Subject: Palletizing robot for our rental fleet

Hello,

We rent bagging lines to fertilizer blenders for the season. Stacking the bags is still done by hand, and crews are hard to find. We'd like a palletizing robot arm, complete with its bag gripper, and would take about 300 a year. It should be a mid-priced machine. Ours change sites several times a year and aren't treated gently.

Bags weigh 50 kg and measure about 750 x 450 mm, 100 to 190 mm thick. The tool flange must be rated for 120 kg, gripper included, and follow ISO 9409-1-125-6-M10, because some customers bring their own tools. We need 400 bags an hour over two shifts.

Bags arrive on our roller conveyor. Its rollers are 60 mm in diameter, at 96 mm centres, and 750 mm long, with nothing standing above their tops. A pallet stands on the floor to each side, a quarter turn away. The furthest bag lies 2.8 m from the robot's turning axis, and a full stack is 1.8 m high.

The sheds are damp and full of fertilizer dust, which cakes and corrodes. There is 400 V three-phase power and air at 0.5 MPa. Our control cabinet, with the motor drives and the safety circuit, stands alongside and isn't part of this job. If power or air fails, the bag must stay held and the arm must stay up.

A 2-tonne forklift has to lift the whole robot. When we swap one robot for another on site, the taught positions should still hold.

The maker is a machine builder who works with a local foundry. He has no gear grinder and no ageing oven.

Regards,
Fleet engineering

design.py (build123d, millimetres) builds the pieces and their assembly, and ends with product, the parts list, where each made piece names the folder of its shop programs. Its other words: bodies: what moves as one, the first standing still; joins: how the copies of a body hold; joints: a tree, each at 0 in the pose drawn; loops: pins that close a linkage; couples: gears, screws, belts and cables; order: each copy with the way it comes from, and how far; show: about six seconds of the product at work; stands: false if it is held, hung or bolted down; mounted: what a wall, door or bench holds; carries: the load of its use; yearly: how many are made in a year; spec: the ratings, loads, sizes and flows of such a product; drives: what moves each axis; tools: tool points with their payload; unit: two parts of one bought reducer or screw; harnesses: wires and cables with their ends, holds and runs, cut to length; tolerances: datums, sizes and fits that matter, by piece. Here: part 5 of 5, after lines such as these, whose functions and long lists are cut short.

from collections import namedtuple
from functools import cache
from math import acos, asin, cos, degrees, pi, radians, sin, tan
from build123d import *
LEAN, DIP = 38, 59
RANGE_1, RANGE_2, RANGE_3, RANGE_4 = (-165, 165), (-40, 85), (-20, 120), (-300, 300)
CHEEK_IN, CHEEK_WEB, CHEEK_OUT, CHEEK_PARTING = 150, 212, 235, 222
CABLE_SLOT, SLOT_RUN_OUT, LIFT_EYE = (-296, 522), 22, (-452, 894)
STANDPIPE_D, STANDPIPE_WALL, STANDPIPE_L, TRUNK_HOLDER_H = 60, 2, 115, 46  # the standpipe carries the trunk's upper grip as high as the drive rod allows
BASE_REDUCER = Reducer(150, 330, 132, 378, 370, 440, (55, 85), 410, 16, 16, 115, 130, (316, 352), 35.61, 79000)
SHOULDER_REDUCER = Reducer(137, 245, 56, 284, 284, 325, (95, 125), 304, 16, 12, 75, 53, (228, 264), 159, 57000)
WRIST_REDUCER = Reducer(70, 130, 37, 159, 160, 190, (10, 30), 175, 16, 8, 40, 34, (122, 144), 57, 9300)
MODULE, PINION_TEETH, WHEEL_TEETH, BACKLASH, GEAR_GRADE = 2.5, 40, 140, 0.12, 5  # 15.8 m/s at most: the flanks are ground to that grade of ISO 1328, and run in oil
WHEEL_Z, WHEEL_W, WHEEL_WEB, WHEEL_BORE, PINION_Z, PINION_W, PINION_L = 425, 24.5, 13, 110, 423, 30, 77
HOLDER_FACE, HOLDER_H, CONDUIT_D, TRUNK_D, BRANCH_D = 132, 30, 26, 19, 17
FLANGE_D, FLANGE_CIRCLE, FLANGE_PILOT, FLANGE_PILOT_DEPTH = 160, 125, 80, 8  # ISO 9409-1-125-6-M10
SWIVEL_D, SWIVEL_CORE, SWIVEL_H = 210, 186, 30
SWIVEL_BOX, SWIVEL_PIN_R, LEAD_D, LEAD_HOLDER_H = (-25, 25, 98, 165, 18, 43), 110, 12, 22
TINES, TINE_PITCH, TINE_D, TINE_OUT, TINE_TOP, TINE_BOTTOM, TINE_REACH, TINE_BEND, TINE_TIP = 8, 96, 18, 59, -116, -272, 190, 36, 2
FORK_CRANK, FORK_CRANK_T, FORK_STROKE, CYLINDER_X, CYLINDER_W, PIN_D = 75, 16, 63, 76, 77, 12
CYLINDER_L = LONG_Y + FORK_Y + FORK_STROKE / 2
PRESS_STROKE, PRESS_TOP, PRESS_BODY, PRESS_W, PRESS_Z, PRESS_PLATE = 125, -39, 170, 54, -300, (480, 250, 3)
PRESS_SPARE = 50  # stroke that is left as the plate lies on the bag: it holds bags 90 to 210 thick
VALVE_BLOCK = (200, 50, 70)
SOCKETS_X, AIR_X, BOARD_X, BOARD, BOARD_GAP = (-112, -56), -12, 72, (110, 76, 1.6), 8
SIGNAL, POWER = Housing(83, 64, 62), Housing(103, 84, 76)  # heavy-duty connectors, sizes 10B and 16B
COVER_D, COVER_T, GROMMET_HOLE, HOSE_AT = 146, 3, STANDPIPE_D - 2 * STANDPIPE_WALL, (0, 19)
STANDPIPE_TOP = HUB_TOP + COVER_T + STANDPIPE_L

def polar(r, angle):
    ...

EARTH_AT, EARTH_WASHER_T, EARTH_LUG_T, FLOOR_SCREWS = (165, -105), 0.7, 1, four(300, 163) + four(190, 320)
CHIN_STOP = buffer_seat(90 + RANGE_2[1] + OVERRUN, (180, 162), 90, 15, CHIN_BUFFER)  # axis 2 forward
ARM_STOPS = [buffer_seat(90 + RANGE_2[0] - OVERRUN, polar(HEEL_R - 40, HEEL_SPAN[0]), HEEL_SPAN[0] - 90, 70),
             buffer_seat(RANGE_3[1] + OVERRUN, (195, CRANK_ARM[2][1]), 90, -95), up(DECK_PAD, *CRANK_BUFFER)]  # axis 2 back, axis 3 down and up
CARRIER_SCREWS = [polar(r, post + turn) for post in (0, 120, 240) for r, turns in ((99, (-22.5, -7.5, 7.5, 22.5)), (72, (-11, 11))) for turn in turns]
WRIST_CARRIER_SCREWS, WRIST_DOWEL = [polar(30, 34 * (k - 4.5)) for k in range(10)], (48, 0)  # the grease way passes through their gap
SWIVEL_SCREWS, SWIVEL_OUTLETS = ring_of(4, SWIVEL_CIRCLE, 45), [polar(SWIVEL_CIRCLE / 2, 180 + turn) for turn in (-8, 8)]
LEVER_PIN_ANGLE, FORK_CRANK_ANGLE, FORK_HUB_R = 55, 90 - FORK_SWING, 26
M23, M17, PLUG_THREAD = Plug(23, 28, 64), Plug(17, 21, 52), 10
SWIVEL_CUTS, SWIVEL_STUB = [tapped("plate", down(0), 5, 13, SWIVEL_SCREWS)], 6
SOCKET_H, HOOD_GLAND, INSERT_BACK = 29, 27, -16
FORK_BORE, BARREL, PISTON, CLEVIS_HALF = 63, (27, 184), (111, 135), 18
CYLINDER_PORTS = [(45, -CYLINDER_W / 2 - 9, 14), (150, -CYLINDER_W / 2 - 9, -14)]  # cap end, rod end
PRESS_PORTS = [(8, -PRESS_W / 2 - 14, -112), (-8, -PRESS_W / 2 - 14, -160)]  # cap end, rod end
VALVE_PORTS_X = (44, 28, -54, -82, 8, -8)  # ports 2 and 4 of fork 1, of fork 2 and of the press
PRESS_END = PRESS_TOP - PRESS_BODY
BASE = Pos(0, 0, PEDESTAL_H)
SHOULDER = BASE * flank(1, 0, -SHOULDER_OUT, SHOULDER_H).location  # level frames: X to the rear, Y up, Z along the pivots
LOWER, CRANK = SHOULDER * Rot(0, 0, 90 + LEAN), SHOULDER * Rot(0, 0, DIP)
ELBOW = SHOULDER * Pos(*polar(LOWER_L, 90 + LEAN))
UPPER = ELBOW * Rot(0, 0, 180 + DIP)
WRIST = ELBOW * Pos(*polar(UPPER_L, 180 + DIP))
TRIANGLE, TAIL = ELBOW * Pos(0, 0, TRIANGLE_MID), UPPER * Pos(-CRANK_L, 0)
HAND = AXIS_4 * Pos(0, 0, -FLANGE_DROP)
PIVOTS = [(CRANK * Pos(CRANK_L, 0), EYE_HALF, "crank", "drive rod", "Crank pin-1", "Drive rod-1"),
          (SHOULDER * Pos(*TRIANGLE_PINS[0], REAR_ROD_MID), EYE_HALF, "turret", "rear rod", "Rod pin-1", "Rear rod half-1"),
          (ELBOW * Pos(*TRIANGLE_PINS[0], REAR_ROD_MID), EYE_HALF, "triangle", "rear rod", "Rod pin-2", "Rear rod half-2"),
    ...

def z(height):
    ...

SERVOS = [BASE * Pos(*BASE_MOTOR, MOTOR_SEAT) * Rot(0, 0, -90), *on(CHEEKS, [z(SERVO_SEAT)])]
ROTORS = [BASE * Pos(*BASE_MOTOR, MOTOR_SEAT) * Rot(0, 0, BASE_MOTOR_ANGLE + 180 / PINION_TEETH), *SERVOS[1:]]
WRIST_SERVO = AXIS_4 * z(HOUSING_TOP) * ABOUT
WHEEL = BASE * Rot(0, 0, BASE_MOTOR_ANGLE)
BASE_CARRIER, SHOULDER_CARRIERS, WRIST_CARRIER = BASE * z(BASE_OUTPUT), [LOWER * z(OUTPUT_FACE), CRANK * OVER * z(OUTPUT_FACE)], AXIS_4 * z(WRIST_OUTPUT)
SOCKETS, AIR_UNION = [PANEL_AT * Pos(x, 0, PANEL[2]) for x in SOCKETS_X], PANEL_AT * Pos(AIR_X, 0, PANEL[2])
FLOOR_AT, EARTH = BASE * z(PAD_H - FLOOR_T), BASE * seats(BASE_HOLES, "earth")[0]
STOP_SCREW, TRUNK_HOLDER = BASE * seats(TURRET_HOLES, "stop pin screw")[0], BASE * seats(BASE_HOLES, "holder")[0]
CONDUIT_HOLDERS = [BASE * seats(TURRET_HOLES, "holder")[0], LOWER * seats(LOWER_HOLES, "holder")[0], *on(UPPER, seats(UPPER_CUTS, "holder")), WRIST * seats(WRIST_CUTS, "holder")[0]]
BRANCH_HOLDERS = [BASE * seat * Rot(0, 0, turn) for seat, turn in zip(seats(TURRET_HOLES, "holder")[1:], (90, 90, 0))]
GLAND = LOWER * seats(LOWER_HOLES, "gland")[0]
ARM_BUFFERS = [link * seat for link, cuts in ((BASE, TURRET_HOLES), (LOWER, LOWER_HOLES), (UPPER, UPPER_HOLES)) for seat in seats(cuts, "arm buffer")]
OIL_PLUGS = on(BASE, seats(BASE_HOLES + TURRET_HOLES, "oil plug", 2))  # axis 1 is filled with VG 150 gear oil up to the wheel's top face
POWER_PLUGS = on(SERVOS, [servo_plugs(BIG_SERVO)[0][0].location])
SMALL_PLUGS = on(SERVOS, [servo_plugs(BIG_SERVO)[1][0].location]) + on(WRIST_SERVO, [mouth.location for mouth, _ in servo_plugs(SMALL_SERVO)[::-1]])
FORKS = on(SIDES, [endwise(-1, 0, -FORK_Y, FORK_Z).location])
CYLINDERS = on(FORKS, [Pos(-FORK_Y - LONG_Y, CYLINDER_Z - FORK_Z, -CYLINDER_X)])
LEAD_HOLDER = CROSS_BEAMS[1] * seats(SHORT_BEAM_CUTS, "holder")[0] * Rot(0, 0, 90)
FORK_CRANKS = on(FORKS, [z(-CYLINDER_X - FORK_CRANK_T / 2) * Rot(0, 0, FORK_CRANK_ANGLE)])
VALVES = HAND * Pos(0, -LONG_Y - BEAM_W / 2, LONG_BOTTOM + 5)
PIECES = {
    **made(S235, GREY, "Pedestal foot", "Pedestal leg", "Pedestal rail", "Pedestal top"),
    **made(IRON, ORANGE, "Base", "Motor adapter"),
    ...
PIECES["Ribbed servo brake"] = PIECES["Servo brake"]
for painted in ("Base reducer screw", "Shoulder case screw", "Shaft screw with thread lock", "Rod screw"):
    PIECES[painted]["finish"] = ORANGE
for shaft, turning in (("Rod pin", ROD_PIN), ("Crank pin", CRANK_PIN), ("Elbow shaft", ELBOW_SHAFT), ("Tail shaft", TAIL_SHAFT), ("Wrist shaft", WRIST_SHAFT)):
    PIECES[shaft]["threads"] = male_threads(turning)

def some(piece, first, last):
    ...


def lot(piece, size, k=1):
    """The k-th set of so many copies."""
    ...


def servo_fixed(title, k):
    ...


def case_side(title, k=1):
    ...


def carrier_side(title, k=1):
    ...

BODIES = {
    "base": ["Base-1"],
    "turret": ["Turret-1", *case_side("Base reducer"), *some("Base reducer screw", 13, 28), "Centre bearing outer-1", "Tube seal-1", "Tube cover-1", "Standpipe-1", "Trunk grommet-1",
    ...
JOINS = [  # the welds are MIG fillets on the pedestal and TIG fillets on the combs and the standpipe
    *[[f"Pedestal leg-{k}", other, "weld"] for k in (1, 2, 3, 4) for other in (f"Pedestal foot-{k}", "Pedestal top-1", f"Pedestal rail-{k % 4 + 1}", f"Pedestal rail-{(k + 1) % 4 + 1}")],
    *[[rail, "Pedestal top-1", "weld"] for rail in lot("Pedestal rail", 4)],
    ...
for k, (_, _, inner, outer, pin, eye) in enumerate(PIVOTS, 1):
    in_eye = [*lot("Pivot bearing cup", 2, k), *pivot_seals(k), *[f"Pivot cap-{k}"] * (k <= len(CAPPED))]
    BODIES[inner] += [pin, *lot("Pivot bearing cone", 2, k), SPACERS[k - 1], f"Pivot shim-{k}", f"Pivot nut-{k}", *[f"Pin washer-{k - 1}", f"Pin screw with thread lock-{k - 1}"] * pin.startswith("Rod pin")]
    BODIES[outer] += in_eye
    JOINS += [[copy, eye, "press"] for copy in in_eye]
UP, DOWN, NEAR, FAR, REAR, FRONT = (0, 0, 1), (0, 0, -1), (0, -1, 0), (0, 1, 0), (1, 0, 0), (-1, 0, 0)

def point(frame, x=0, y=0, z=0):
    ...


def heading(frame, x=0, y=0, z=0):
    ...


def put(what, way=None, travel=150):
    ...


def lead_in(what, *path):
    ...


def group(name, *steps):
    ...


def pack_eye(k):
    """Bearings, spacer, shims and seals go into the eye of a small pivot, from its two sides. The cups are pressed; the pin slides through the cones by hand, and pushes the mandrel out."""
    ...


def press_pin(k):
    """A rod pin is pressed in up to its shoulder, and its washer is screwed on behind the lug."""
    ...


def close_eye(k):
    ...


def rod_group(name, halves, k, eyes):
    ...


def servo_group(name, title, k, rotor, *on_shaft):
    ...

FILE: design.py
def shoulder_steps(k, link, out, back):
    """A shoulder reducer is screwed in from outside, its link is hung on it, and adapter and motor close it."""
    return [put(case_side("Shoulder reducer", k) + carrier_side("Shoulder reducer", k), out, 200), put(lot("Keeper screw", 4, k), out), put(f"Hub O-ring-{k}", back, 10), link,
            put(lot("Shoulder carrier screw", len(CARRIER_SCREWS), k), out, 200), put(f"Motor adapter-{k}", out), put(lot("Shoulder case screw", 16, k), out), put(lot("Grease plug", 2, k), out),
            servo_group(f"motor {k + 1}", "Servo", k + 1, ROTORS[k], f"Shoulder input gear-{k}", f"Input gear screw-{k}"),
            put(f"Face O-ring-{k + 1}", out, 10), put(f"@motor {k + 1}", out), put(lot("Motor screw", 4, k + 1), out, 400)]


def fork_steps(k):
    out, along, back = (heading(FORKS[k - 1], *way) for way in ((1, 0, 0), (0, 0, 1), (0, 0, -1)))
    return [put(f"Fork crank-{k}", DOWN), put(f"Fork shaft-{k}", along, 450), put(f"Fork crank pin-{k}", heading(FORK_CRANKS[k - 1], y=-1), 60),
            *map(put, lot("Swing lever", 2, k), (back, along)), put(lot("Lever pin", 2, k), heading(FORKS[k - 1], *polar(-1, LEVER_PIN_ANGLE)), 70)]


def cylinder_steps(k):
    return [put([f"Fork cylinder-{k}", f"Fork piston-{k}"], DOWN), put(f"Clevis pin-{2 * k - 1}", heading(FORKS[k - 1], z=1), 44), put(f"Clevis clip-{2 * k - 1}", heading(FORKS[k - 1], x=-1), 20),
            *fork_steps(k), put(f"Clevis pin-{2 * k}", heading(FORKS[k - 1], z=1), 44), put(f"Clevis clip-{2 * k}", heading(FORKS[k - 1], x=-1), 20)]


def comb_group(k):
    inward, out = (heading(FORKS[k - 1], x=way) for way in (-1, 1))
    return group(f"comb {k}", put(f"Comb rail-{2 * k}"), put(lot("Tine", TINES, k), inward), put(f"Comb rail-{2 * k - 1}", out))


def comb_steps(k):
    return [put(f"@comb {k}", DOWN, 200), put(lot("Lever screw", 4, k), heading(FORKS[k - 1], x=1))]


ORDER = [  # the split grommet, the hinged holders and the plugs are closed only as the harness is laid
    put("Pedestal top-1"), put(lot("Pedestal leg", 4), DOWN), put(lot("Pedestal rail", 4), DOWN, 700), put(lot("Pedestal foot", 4), DOWN),
    group("base reducer", put([*case_side("Base reducer"), *carrier_side("Base reducer"), "Centre gear-1", "Lower centre bearing inner-1", "Lower centre bearing outer-1"]),
          put("Base wheel-1", UP), put(lot("Wheel screw", 8), UP), put(["Centre bearing outer-1", "Centre bearing inner-1"], UP)),
    group("turret", put("Turret-1"), put("@base reducer", DOWN, 200), put(some("Base reducer screw", 13, 28), DOWN),
          put("Stop pin-1", DOWN), put("Stop pin washer-1", UP), put("Stop pin screw-1", UP),
          *press_pin(1), put(lot("Zero block dowel", 2), REAR), put("Zero block-1", REAR), put(lot("Zero block screw", 2), REAR),
          *[put(f"Arm buffer-{k}", heading(seat.location, z=1), 30) for k, seat in enumerate(ARM_STOPS, 1)],
          put("Chin buffer-1", heading(CHIN_STOP.location, z=1), 30), put(["Oil plug-2", *lot("Branch holder", 3)], UP), put(some("Holder screw", 2, 4), UP), put("Conduit holder-1", NEAR, 60), put("Holder screw-5", NEAR, 80)),
    group("foot", put("Base-1"), put("Mark plate-1", UP), put(lot("Mark plate screw", 2), UP),
          put("Cable tube-1", UP), put("Neck O-ring-1", UP, 300), put("Oil plug-1", heading(OIL_PLUGS[0], z=1), 30), put("Stop block-1", UP),
          put(lot("Stop block screw", 2), UP), put("Buffer-1", NEAR, 20), put("Buffer-2", FAR, 20), put("@turret", UP, 300), put(lot("Base reducer screw", 12), DOWN, 300),
          put("Trunk holder-1", DOWN, 200), put("Earth lock washer-1", DOWN, 200), put(["Holder screw-1", "Earth screw-1"], DOWN, 200),
          put("Base floor-1", DOWN), put(lot("Floor screw", 8), DOWN), put("Tube seal-1", UP)),
    put([*lot("Foot stud", 8), "Round locating pin-1", "Diamond locating pin-1"], UP), put("@foot", UP),
    *[lead_in(lot(name, 2, k) + lot(name, 2, k + 2), [0, 0, 70], [0, out, 0]) for name in ("Foot washer", "Foot nut") for k, out in ((1, 450), (2, -450))],
    group("tube cover", put("Tube cover-1"), put("Standpipe-1", UP), put("Trunk grommet-1", UP, 30)), put("@tube cover", UP, 60), put(some("Cover screw", 7, 10), UP),
    servo_group("motor 1", "Servo", 1, ROTORS[0], "Base pinion-1", "Pinion washer-1", "Pinion screw with thread lock-1"), put("Face O-ring-1", UP, 10), put("@motor 1", UP, 90), put(lot("Motor screw", 4), UP, 60),
    group("lower arm", put("Lower arm-1"), put(["Elbow bearing cup-1", "Elbow bearing cone-1"], NEAR), put("Elbow spacer-1", FAR), put("Elbow shim-1", FAR), put(["Elbow bearing cup-2", "Elbow bearing cone-2"], FAR),
          put("Elbow seal-1", NEAR), put("Elbow seal-2", FAR), put("Clocking pin-1", NEAR), put("Arm buffer-4", heading(ARM_BUFFERS[3], z=1)), put("Conduit gland-1", heading(LOWER, y=1)), put("Conduit holder-2", FAR), put("Holder screw-6", FAR)),
    *shoulder_steps(1, lead_in("@lower arm", [0, 6.5, 0], heading(LOWER, x=700)), NEAR, FAR),
    group("crank", put("Crank-1"), put(["Crank pin-1", "Clocking pin-2"], FAR, 200), put(some("Shaft screw with thread lock", 15, 18), FAR)),
    # The drive rod lies in the press's nest, on its neck beside the eye, while the crank is pinned to it and the cap is pressed, so no force goes through the bearings.
    group("drive rod", put("Drive rod-1"), *pack_eye(1), *pack_eye(7), put("@crank", FAR, 80), *close_eye(1)),
    *shoulder_steps(2, lead_in("@drive rod", [0, -6.5, 0], heading(CRANK, x=700)), FAR, NEAR),
    group("upper arm", put("Upper arm-1"), *pack_eye(8), put("Arm buffer-5", heading(ARM_BUFFERS[4], z=1)), put(some("Conduit holder", 3, 4), FAR), put(some("Holder screw", 7, 8), FAR)),
    put("@upper arm", heading(LOWER, x=1), 300),
    put(["Elbow shaft-1", "Tail shaft-1"], NEAR, 300), put(lot("Shaft screw with thread lock", 10), NEAR), put(["Elbow sleeve-1", "Pivot sleeve-1"], FAR), put("Elbow nut-1", FAR), put("Elbow cap-1", FAR), *close_eye(7),
    group("tool flange", put("Tool flange-1"), put(["Clocking pin-3", "Flange O-ring-1"], UP), put("Grease plug-6", FRONT)),
    servo_group("motor 4", "Wrist servo", 1, WRIST_SERVO, "Wrist input gear-1", "Wrist gear screw-1"),
    group("wrist", put("Wrist-1"), *press_pin(4), put("Gear housing-1", DOWN), put(lot("Housing screw", 8), DOWN), put(case_side("Wrist reducer") + carrier_side("Wrist reducer"), DOWN),
          put(lot("Wrist case screw", 16), DOWN), put("@tool flange", DOWN), put(lot("Flange screw", len(WRIST_CARRIER_SCREWS)), DOWN),
          put("Swivel pin-1", DOWN), put("Grease plug-5", UP), put("Face O-ring-4", UP, 10), put("@motor 4", UP, 70), put(lot("Wrist motor screw", 4), UP), put("Conduit holder-5", FAR), put("Holder screw-9", FAR)),
    put("@wrist", heading(UPPER, x=1), 250), put("Wrist shaft-1", NEAR, 300), put(some("Shaft screw with thread lock", 11, 14), NEAR), put("Pivot sleeve-2", FAR), *close_eye(8),
    rod_group("front rod", "Front rod half", 2, (5, 4)), put("@front rod", NEAR), *close_eye(5),
    group("triangle", put("Triangle-1"), *press_pin(2), *press_pin(3), *pack_eye(6)), put("@triangle", NEAR), *close_eye(6), *close_eye(4),
    rod_group("rear rod", "Rear rod half", 1, (2, 3)), put("@rear rod", NEAR), *close_eye(2), *close_eye(3),
    group("press", put(["Press cylinder-1", "Press piston-1"]), put("Press bridge-1", UP), put(lot("Press cylinder screw", 4), UP)), comb_group(1), comb_group(2),
    group("gripper", put("@press"), put(lot("Long beam", 2), UP), put(lot("Press cylinder screw", 4, 2), DOWN), put(some("Dowel", 2, 3), UP),
          put(["Cross beam-1", "Short cross beam-1", *lot("Clevis foot", 2)], DOWN), put(lot("Cross beam screw", 4) + lot("Clevis screw", 4), DOWN), put(lot("Shaft block", 4), DOWN), put(lot("Block screw", 8), UP),
          put(lot("Fork bush", 2), REAR), put(lot("Fork bush", 2, 2), FRONT), put(lot("Fork ring", 2), REAR), put(lot("Fork ring", 2, 2), FRONT),
          put(lot("Fork seal", 2), FRONT, 60), put(lot("Fork seal", 2, 2), REAR, 60), put("Lead holder-1", UP), put("Holder screw-10", UP),
          *[put(what, way) for k, way in zip((1, 2, 3, 4), (FAR, NEAR, NEAR, FAR)) for what in (f"End plate-{k}", lot("End plate screw", 2, k))],
          put("Valve block-1", NEAR), put(lot("Valve screw", 2), NEAR), *cylinder_steps(1), *cylinder_steps(2),
          put("Press plate-1", DOWN), put(lot("Press plate screw with thread lock", 4), DOWN), *comb_steps(1), *comb_steps(2)),
    group("gripper plate", put("Gripper plate-1"), put(["Centring ring-1", "Dowel-1"], UP), put(["Swivel rotor-1", "Swivel stator-1"], UP), put(lot("Swivel screw", 4), DOWN)),
    put("@gripper plate", DOWN), put(lot("Gripper screw", 6), DOWN),
    put("@gripper", DOWN), *[lead_in(lot("Long beam screw", 2, k), [0, 0, 55], [0, out, 0]) for k, out in ((1, 400), (2, -400))],  # axis 4 turns each pair of these screws to the front for the torque wrench
    *[put(f"{name}-{k}", heading(place, z=1), 20) for name, places in (("Power plug", POWER_PLUGS), ("Small plug", SMALL_PLUGS)) for k, place in enumerate(places, 1)],
    group("connector plate", put("Connector plate-1"), put("Air union-1", REAR), *[put([f"{title} socket-1", f"{title} insert-1"], REAR) for title in ("Connector", "Power")], put(lot("Socket screw", 8), REAR)),
    group("board lid", put("Board lid-1"), put(lot("Board standoff", 4), REAR), put("Encoder board-1", FRONT), put(lot("Board screw", 4), FRONT)),
    put("Connector gasket-1", REAR), put("@connector plate", REAR), put(lot("Cover screw", 6), REAR),
    put("Lid gasket-1", REAR), put("@board lid", REAR), put(lot("Lid screw", 4), REAR), put(["Connector hood-1", "Power hood-1"], REAR),
    put("Base hatch-1", DOWN), put(lot("Hatch screw", 6), DOWN)]


# ================================================================ the product: wiring
# All supplies come from the control cabinet, which holds the four servo drives, the stop circuit and its contactors:
#   3 x 400 V from drives 1 to 3, 18 A each (45 A for a second), and from drive 4, 4.5 A, each limited by its drive: a module of the power socket for each motor, single cores, power plugs
#   earth: the fourth contact of each module to its motor's earth contact, and the socket's frame to the earth screw on a bare seat in the base
#   24 V brake outputs, 1 A each, dropped by the stop circuit: signal socket, two cores to each power plug
#   5 V, 0.5 A, and four RS-485 inputs: signal socket, encoder board (fuse, 3.6 V back-up cell), encoder cables; their screens go on through the board, which is earthed by its screws
#   24 V, 0.15 A, three valve outputs and two reed switch inputs: signal socket, gripper cable, swivel on axis 4, valve block
#   air at 0.5 MPa: bulkhead union, hose, swivel, valve block, cylinders; the valves spring to shut forks, which lock, and a check valve keeps their air
def end(copy, by, frame, at=(0, 0, 0), out=UP, **more):
    return {"on": copy, "by": by, "at": point(frame, *at), "out": heading(frame, *out), **more}


def grip(copy, frame, height=HOLDER_H, along=REAR):
    return {"by": copy, "at": point(frame, z=height), "along": heading(frame, *along)}


def past(frame, *places):
    return [point(frame, *place) for place in places]


def cable(kind, d, start, stop, cores, first_pin=1, far_pins=range(1, 12)):
    return {"kind": kind, "d": d, "from": start, "to": stop, "cores": [[net, str(first_pin + k), str(far_pins[k]), colour, amps] for k, (net, colour, amps) in enumerate(cores)]}


def motor_wires(axis, mm2, amps, pins):
    """Loose fine-stranded cores, which bear the twist of axis 1. pins: the plug's contacts for U, V, W, earth and the brake."""
    cores = [*[(net, f"power.{4 * axis - 3 + k}", mm2, colour, amps * (net != "PE")) for k, (net, colour) in
               enumerate(((f"U{axis}", "brown"), (f"V{axis}", "black"), (f"W{axis}", "grey"), ("PE", "green-yellow")))],
             (f"BRAKE{axis}+", f"signal.{33 + 2 * axis}", 0.75, "white", 1), (f"BRAKE{axis}-", f"signal.{34 + 2 * axis}", 0.75, "blue", 1)]
    return [[net, start, f"motor {axis}.{pin}", f"{size} mm2 PTFE flex 600 V {colour}", load] for (net, start, size, colour, load), pin in zip(cores, pins)]


def encoder_cores(axis):
    return [("+5V", "red", 0.12), ("GND", "black", 0.12), (f"SD{axis}A", "blue", 0.02), (f"SD{axis}B", "white", 0.02), ("VBAT", "brown", 0.001), ("GND", "grey", 0.001), DRAIN]


def single(name, start, stop, line, length, *places):
    return {"name": name, "ends": {"a": start, "b": stop}, "runs": [["a", length, *places, "b"]], "cables": [{"from": "a", "to": "b", **line}]}


def hose(d, bore):
    return {"kind": f"red PU hose {d}x{bore}", "d": d}


def to_cabinet(x, y, d):
    return {"by": "open", "at": [x, y, d / 2 + 1], "out": NEAR}


COLOURS = ("white", "brown", "green", "yellow", "grey", "pink", "blue", "violet")
DRAIN = ("SHIELD", "clear", 0)  # a screen's drain wire, in a clear sleeve
BOARD_CORES = [("+5V_IN", "red", 0.5), *[(f"SD{k // 2 + 1}{'AB'[k % 2]}", colour, 0.02) for k, colour in enumerate(COLOURS)], ("GND", "black", 0.5), DRAIN]
GRIPPER_CORES = [(net, colour, 0.15) for net, colour in zip(("+24V", "0V", "VALVE1", "VALVE2", "VALVE3", "REED1", "REED2"), COLOURS)]
M23_PINS, M17_PINS, M8_PINS = (1, 2, 6, "PE", 4, 5), (1, 2, 3, "PE", 4, 5), (1, 4)
INLETS = {"signal": ("Connector", "heavy-duty 42", SOCKETS[0], SIGNAL, {"amps": 10, "mm2": 2.5}), "power": ("Power", "heavy-duty 17", SOCKETS[1], POWER, {"amps": 40, "mm2": 6})}
# The trunk is gripped at the back of the base and on top of the standpipe. Between them its cores and cables hang loose, without a cover,
# so that each twists by itself, 250 degrees a metre at most; the thickest bears 380.
# The hose passes beside them ungripped, and turns in its hole, so that 1.4 m of it share the twist.
# The leads to the connector plate and the board are long enough to draw both out. Hose and gripper cable are plugged into the swivel, so axis 4 bends neither.
ROBOT_HARNESS = {
    "name": "Robot",
    "after": "Connector gasket-1",
    "ends": {**{name: end(f"{title} socket-1", by, place, (0, 0, INSERT_BACK), DOWN, drawn=f"{title} insert-1", fitted_in_place=True, **contacts) for name, (title, by, place, _, contacts) in INLETS.items()},
             "air": end("Air union-1", "fitting", AIR_UNION, (0, 0, -18), DOWN), "earth": end("Earth screw-1", "ring M6", EARTH, (0, 0, EARTH_WASHER_T), REAR, row=DOWN),
             **{f"J{k}": {"board": "Encoder board-1", "ref": f"J{k}", "keyed": "numbered sleeves"} for k in range(1, 6)},
             **{f"motor {k}": end(servo_fixed("Servo", k)[-1], "M23 6", plug, (0, 0, M23.length), drawn=f"Power plug-{k}", amps=28, fitted_in_place=True) for k, plug in enumerate(POWER_PLUGS, 1)},
             **{name: end(servo_fixed("Servo", k)[-1] if k < 4 else "Wrist servo brake-1", "M17 7", plug, (0, 0, M17.length), drawn=f"Small plug-{k}", amps=14, fitted_in_place=True, keyed="coded inserts")
                for k, (plug, name) in enumerate(zip(SMALL_PLUGS, ("encoder 1", "encoder 2", "encoder 3", "encoder 4", "motor 4")), 1)},
             "swivel plug": end("Swivel stator-1", "M12 8", HAND, (SWIVEL_BOX[0], 151, SWIVEL_H), FRONT, fitted_in_place=True),
             "swivel inlet": end("Swivel stator-1", "fitting", HAND, (SWIVEL_BOX[0], 128, SWIVEL_H), FRONT)},
    "holds": {"base": grip("Trunk holder-1", TRUNK_HOLDER, TRUNK_HOLDER_H),
              "hub": grip("Trunk grommet-1", BASE, STANDPIPE_TOP - 8, UP), "gland": grip("Conduit gland-1", GLAND, 8, UP),
              **{name: grip(f"Branch holder-{k}", BRANCH_HOLDERS[k - 1]) for k, name in enumerate(("cheek 1", "cheek 2", "deck"), 1)},
              **{f"clip {k}": grip(f"Conduit holder-{k}", place) for k, place in enumerate(CONDUIT_HOLDERS, 1)}},
    "runs": [*[{"via": [name, length, point(BASE, *bow), "base"], "cover": "sleeve"} for name, length, bow in (
                 ("signal", 300, (270, -95, 45)), ("power", 260, (280, -45, 42)),
                 ("J2", 290, (275, 40, 36)), ("J3", 290, (275, 60, 38)), ("J4", 300, (275, 80, 42)), ("J5", 310, (270, 100, 48)))],
             ["signal", 420, *past(BASE, (290, -110, 70), (300, -60, 30), (310, 30, 30), (280, 72, 70)), "J1"],
             ["power", 300, *past(BASE, (270, -125, 60)), "earth"],
             ["base", 660, *past(BASE, (110, 0, 96), (30, 0, 120), (0, 0, 210), (0, 0, 400), (0, 0, 540)), "hub"],
             {"via": ["hub", 265, *past(BASE, (-46, 0, 664), (-92, 1, 600)), "deck"], "cover": "braid"},
             ["air", 1360, *past(BASE, (260, 10, 80), (190, 32, 76), (60, 26, 110), (*HOSE_AT, 230), (*HOSE_AT, STANDPIPE_TOP), (-42, 24, 660), (-86, 28, 610), (-140, 44, 525), (-230, 92, 530), (-285, 112, 556)), "clip 1"],
             {"via": ["hub", 250, *past(BASE, (14, -30, 652), (30, -60, 630), (44, -88, 610)), "motor 1"], "cover": "conduit 10"},
             {"via": ["hub", 310, *past(BASE, (4, -32, 650), (18, -76, 610), (40, -135, 600)), "encoder 1"], "cover": "braid"},
             *[run for k, way in ((1, -1), (2, 1)) for run in (
                 {"via": ["deck", 205, point(BASE, -255, way * 16, 528), f"cheek {k}"], "cover": "conduit 12"},
                 *[{"via": [f"cheek {k}", length, *past(BASE, (CABLE_SLOT[0], way * CHEEK_OUT, CABLE_SLOT[1])), f"{unit} {k + 1}"], "cover": cover}
                   for unit, length, cover in (("motor", 420, "conduit 10"), ("encoder", 440, "braid"))])],
             {"via": ["deck", 255, *past(BASE, (-225, 40, 538), (-280, 104, 560)), "clip 1"], "cover": "conduit 12"},
             *[{"via": via, "cover": "conduit 19"} for via in (
                 ["clip 1", 1260, *past(BASE, (-560, 100, 615), (-830, 50, 625), (-945, 15, 810), (-965, 5, 1020)), "gland"],
                 ["gland", 455, *past(LOWER, (792, 75, 0), (850, 32, -28), (930, 26, -90), (1000, 22, -150)), "clip 2"],
                 ["clip 2", 690, *past(UPPER, (-10, -20, -162), (150, -125, -162)), "clip 3"],
                 ["clip 3", 980, *past(UPPER, (540, -115, -140), (657, -102, -66), (760, -88, -25), (1020, -50, -22), (1125, -36, -66), (1200, -20, -140)), "clip 4"],
                 ["clip 4", 370, *past(WRIST, (-20, -30, -175)), "clip 5"])],
             *[{"via": ["clip 5", length, *past(WRIST, (-290, -85, -160), (-375, level - 40, -130), (-345, level - 4, -92)), name], "cover": "sleeve"}
               for name, level, length in (("motor 4", -5, 335), ("encoder 4", 18, 350))],
             *[{"via": ["clip 5", length, point(HAND, *bow), name], "cover": "sleeve"} for name, length, bow in (("swivel plug", 255, (-115, 156, 95)), ("swivel inlet", 255, (-92, 146, 98)))]],
    "wires": [["PE", "power.PE", "earth.1", "6 mm2 green-yellow"], *[wire for k in (1, 2, 3) for wire in motor_wires(k, 4, 18, M23_PINS)], *motor_wires(4, 0.75, 4.5, M17_PINS)],
    "cables": [*[cable("3x2x0.14 screened twisted pair torsion robot cable", 4, f"J{k + 1}", f"encoder {k}", encoder_cores(k)) for k in (1, 2, 3, 4)],
               cable("5x2x0.25 screened twisted pair cable", 5.7, "signal", "J1", BOARD_CORES), cable("7x0.14 torsion robot cable", 4.7, "signal", "swivel plug", GRIPPER_CORES, 22),
               {**hose(8, 5), "from": "air", "to": "swivel inlet"}]}
GRIPPER_HARNESS = {
    "name": "Gripper",
    "ends": {**{name: end("Swivel rotor-1", by, HAND, (*spot, -SWIVEL_STUB), DOWN) for name, by, spot in zip(("rings", "outlet"), ("lead", "fitting"), SWIVEL_OUTLETS)},
             "valve plug": end("Valve block-1", "M12 8", VALVES, (-VALVE_BLOCK[0] / 2, -25, 56), FRONT, fitted_in_place=True),
             "valve inlet": end("Valve block-1", "fitting", VALVES, (-VALVE_BLOCK[0] / 2, -28, 20), FRONT)},
    "holds": {"beam": grip("Lead holder-1", LEAD_HOLDER, LEAD_HOLDER_H), "split": {"at": point(HAND, -222, -85, -32), "along": NEAR}},
    "runs": [["rings", 110, "beam"], ["outlet", 111, "beam"], {"via": ["beam", 112, "split"], "cover": "sleeve"}, ["split", 130, "valve plug"], ["split", 168, "valve inlet"]],
    "cables": [cable("7x0.14 cable", 4.7, "rings", "valve plug", GRIPPER_CORES), {**hose(8, 5), "from": "outlet", "to": "valve inlet"}]}
HOSE_ENDS = [*[end(f"Fork cylinder-{k}", "fitting", CYLINDERS[k - 1], (x + 4 + 10 * way, y, z), (way, 0, 0)) for k, way in ((1, 1), (2, -1)) for x, y, z in CYLINDER_PORTS],
             *[end("Press cylinder-1", "fitting", HAND, port, NEAR) for port in PRESS_PORTS]]
HARNESSES = [
    ROBOT_HARNESS, GRIPPER_HARNESS,
    *[single(f"Cylinder hose {k}", end("Valve block-1", "fitting", VALVES, (x, -30, -10), DOWN), far, hose(6, 4), length)
      for k, (x, far, length) in enumerate(zip(VALVE_PORTS_X, HOSE_ENDS, (250, 155, 145, 255, 135, 165)), 1)],
    *[single(f"Reed lead {k}", end(f"Fork cylinder-{k}", "lead", CYLINDERS[k - 1], (135 + 15 * way, 0, CYLINDER_W / 2 + 2), (way, 0, 0)),
             end("Valve block-1", "M8 3", VALVES, (x, -14, 0), DOWN, keyed="numbered sleeves"), cable("2x0.14 cable", 2.8, "a", "b", [("+24V", "brown", 0.01), (f"REED{k}", "blue", 0.01)], far_pins=M8_PINS), length)
      for k, way, x, length in ((1, 1, -22, 115), (2, -1, -38, 185))],
    *[single(f"Floor {name} cable", end(f"{title} socket-1", by, place, (0, 0, SOCKET_H + housing.hood + HOOD_GLAND), drawn=f"{title} hood-1", **contacts), to_cabinet(x, 260, d),
             {"kind": "ready-made cable", "d": d}, length, [535 + housing.hood, y, 680], [590, y + 60, 200])
      for (name, (title, by, place, housing, contacts)), y, (x, d, length) in zip(INLETS.items(), SOCKETS_X, ((600, 14, 1100), (560, 22, 1050)))],
    single("Floor hose", end("Air union-1", "fitting", AIR_UNION, (0, 0, 22)), to_cabinet(690, 260, 12), hose(12, 8), 1160, [576, AIR_X, 745], [681, AIR_X, 540], [690, 30, 150])]


# ================================================================ the product
def hinge(name, parent, child, frame, axis=NEAR, span=None, pose=0, **more):
    return {"name": name, "type": "hinge", "on": parent, "moves": child, "at": point(frame), "axis": axis, **({"range": [end - pose for end in span]} if span else {}), **more}


def servo_drive(joint, title, k, rated, peak, speed):
    return {"joint": joint, "by": [f"{title} stator-{k}", f"{title} rotor-{k}"], "rated": rated, "peak": peak, "speed": speed, "brake": True}


product = {
    "name": "Four-axis palletizing robot arm with bag gripper",
    "yearly": 300,
    "pieces": PIECES,
    "bodies": BODIES,

    "joins": JOINS,
    "joints": [  # the controller also keeps axes 2 and 3 within 65 degrees of each other, which two free ranges can't say
        hinge("axis 1", "base", "turret", BASE_CARRIER, UP, RANGE_1),
        hinge("axis 2", "turret", "lower arm", SHOULDER, NEAR, RANGE_2, LEAN, after={"axis 3": sum(RANGE_2) / 2 - DIP}),
        hinge("axis 3", "turret", "crank", SHOULDER, NEAR, RANGE_3, DIP, after={"axis 2": sum(RANGE_3) / 2 - LEAN}),
        hinge("elbow", "lower arm", "upper arm", ELBOW), hinge("crank pin", "crank", "drive rod", PIVOTS[0][0]),
        hinge("triangle hub", "upper arm", "triangle", TRIANGLE), hinge("turret pin", "turret", "rear rod", PIVOTS[1][0]),
        hinge("wrist pivot", "upper arm", "wrist", WRIST), hinge("triangle front pin", "triangle", "front rod", PIVOTS[3][0]),
        hinge("axis 4", "wrist", "hand", WRIST_CARRIER, UP, RANGE_4),
        hinge("centre gear", "turret", "centre gear", WHEEL * z(WHEEL_Z), UP), hinge("rotor 1", "turret", "rotor 1", SERVOS[0], UP),
        hinge("rotor 2", "turret", "rotor 2", SERVOS[1]), hinge("rotor 3", "turret", "rotor 3", SERVOS[2]), hinge("rotor 4", "wrist", "rotor 4", WRIST_SERVO, UP),
        *[joint for k, fork, cylinder in zip((1, 2), FORKS, CYLINDERS) for joint in (
            hinge(f"fork {k}", "hand", f"fork {k}", fork, heading(fork, z=1)), hinge(f"cylinder pivot {k}", "hand", f"barrel {k}", cylinder, heading(fork, z=1)),
            {"name": f"fork stroke {k}", "type": "slide", "on": f"barrel {k}", "moves": f"piston {k}", "at": point(cylinder, BARREL[1]), "axis": heading(cylinder, x=-1), "range": [0, FORK_STROKE]})],
        {"name": "press stroke", "type": "slide", "on": "hand", "moves": "press", "at": point(HAND, z=PRESS_END), "axis": UP, "range": [-PRESS_SPARE, PRESS_STROKE - PRESS_SPARE]}],
    "loops": [*[{"between": [outer, inner], "at": point(place), "axis": NEAR} for place, _, inner, outer, *_ in (PIVOTS[6], PIVOTS[2], PIVOTS[4])],
              *[{"between": [f"piston {k}", f"fork {k}"], "at": point(cylinder, CYLINDER_L), "axis": REAR} for k, cylinder in zip((1, 2), CYLINDERS)]],
    "couples": [
        {"follows": "centre gear", "drive": "axis 1", "ratio": -BASE_REDUCER.ratio, "between": ["Centre gear-1", "Base reducer crankshaft-1"], "unit": True},
        {"follows": "rotor 1", "drive": "centre gear", "ratio": -WHEEL_TEETH / PINION_TEETH, "between": ["Base pinion-1", "Base wheel-1"]},
        *[{"follows": f"rotor {k + 1}", "drive": f"axis {k + 1}", "ratio": SHOULDER_REDUCER.ratio, "between": [f"Shoulder input gear-{k}", f"Shoulder reducer carrier-{k}"], "unit": True} for k in (1, 2)],
        {"follows": "rotor 4", "drive": "axis 4", "ratio": WRIST_REDUCER.ratio, "between": ["Wrist input gear-1", "Wrist reducer carrier-1"], "unit": True}],
    "drives": [  # motor torque x ratio x efficiency, or the reducer's rating where that is less; fork cylinders at 0.5 MPa, the press at 0.15
        servo_drive("axis 1", "Servo", 1, 3100, 7800, 145), servo_drive("axis 2", "Servo", 2, 4700, 11800, 110), servo_drive("axis 3", "Servo", 3, 4700, 11800, 120),
        servo_drive("axis 4", "Wrist servo", 1, 340, 1000, 400),
        *[{"joint": f"fork stroke {k}", "by": [f"Fork cylinder-{k}", f"Fork piston-{k}"], "rated": 1400, "peak": 1560, "speed": 300} for k in (1, 2)],
        {"joint": "press stroke", "by": ["Press cylinder-1", "Press piston-1"], "rated": 160, "peak": 190, "speed": 300}],
    "tools": [{"on": "Tool flange-1", "at": point(HAND), "payload_kg": 120}],  # the rating takes in the gripper's 64 kg, which is drawn as well
    "tolerances": {"Tool flange": {"general": "ISO 2768-mK", "datums": [[FLANGE_D / 2 - 5, 0, 0], [FLANGE_PILOT / 2, 0, FLANGE_PILOT_DEPTH / 2]],
                                   "features": [{"at": [0, 0, FLANGE_PILOT_DEPTH / 2], "d": FLANGE_PILOT, "size": "H7"}]}},
    "harnesses": HARNESSES,
    "order": ORDER,
    "show": [
        {"move": {"axis 2": -20, "axis 3": -32}, "seconds": 1},
        {"move": {"axis 1": 90, "axis 2": 5, "axis 3": -35, "axis 4": 90}, "seconds": 1.5},
        {"move": {"axis 2": 22, "axis 3": -16}, "seconds": 0.9},
        {"move": {"fork stroke 1": FORK_STROKE, "fork stroke 2": FORK_STROKE, "press stroke": PRESS_STROKE - PRESS_SPARE}, "seconds": 0.5},
        {"move": {"axis 1": 0, "axis 2": -15, "axis 3": -28, "axis 4": 0}, "seconds": 1.5},
        {"move": {"axis 2": 0, "axis 3": 0}, "seconds": 0.9},
        {"move": {"fork stroke 1": 0, "fork stroke 2": 0, "press stroke": 0}, "seconds": 0.5}],
    "carries": [{"on": lot("Tine", 2 * TINES), "newtons": 500}],
    "stands": False,
    "mounted": lot("Pedestal foot", 4),  # by sixteen M20 floor anchors, which come with the site
    "spec": {"grams": 1255000,
             "volts": 400, "watts": 6500}}
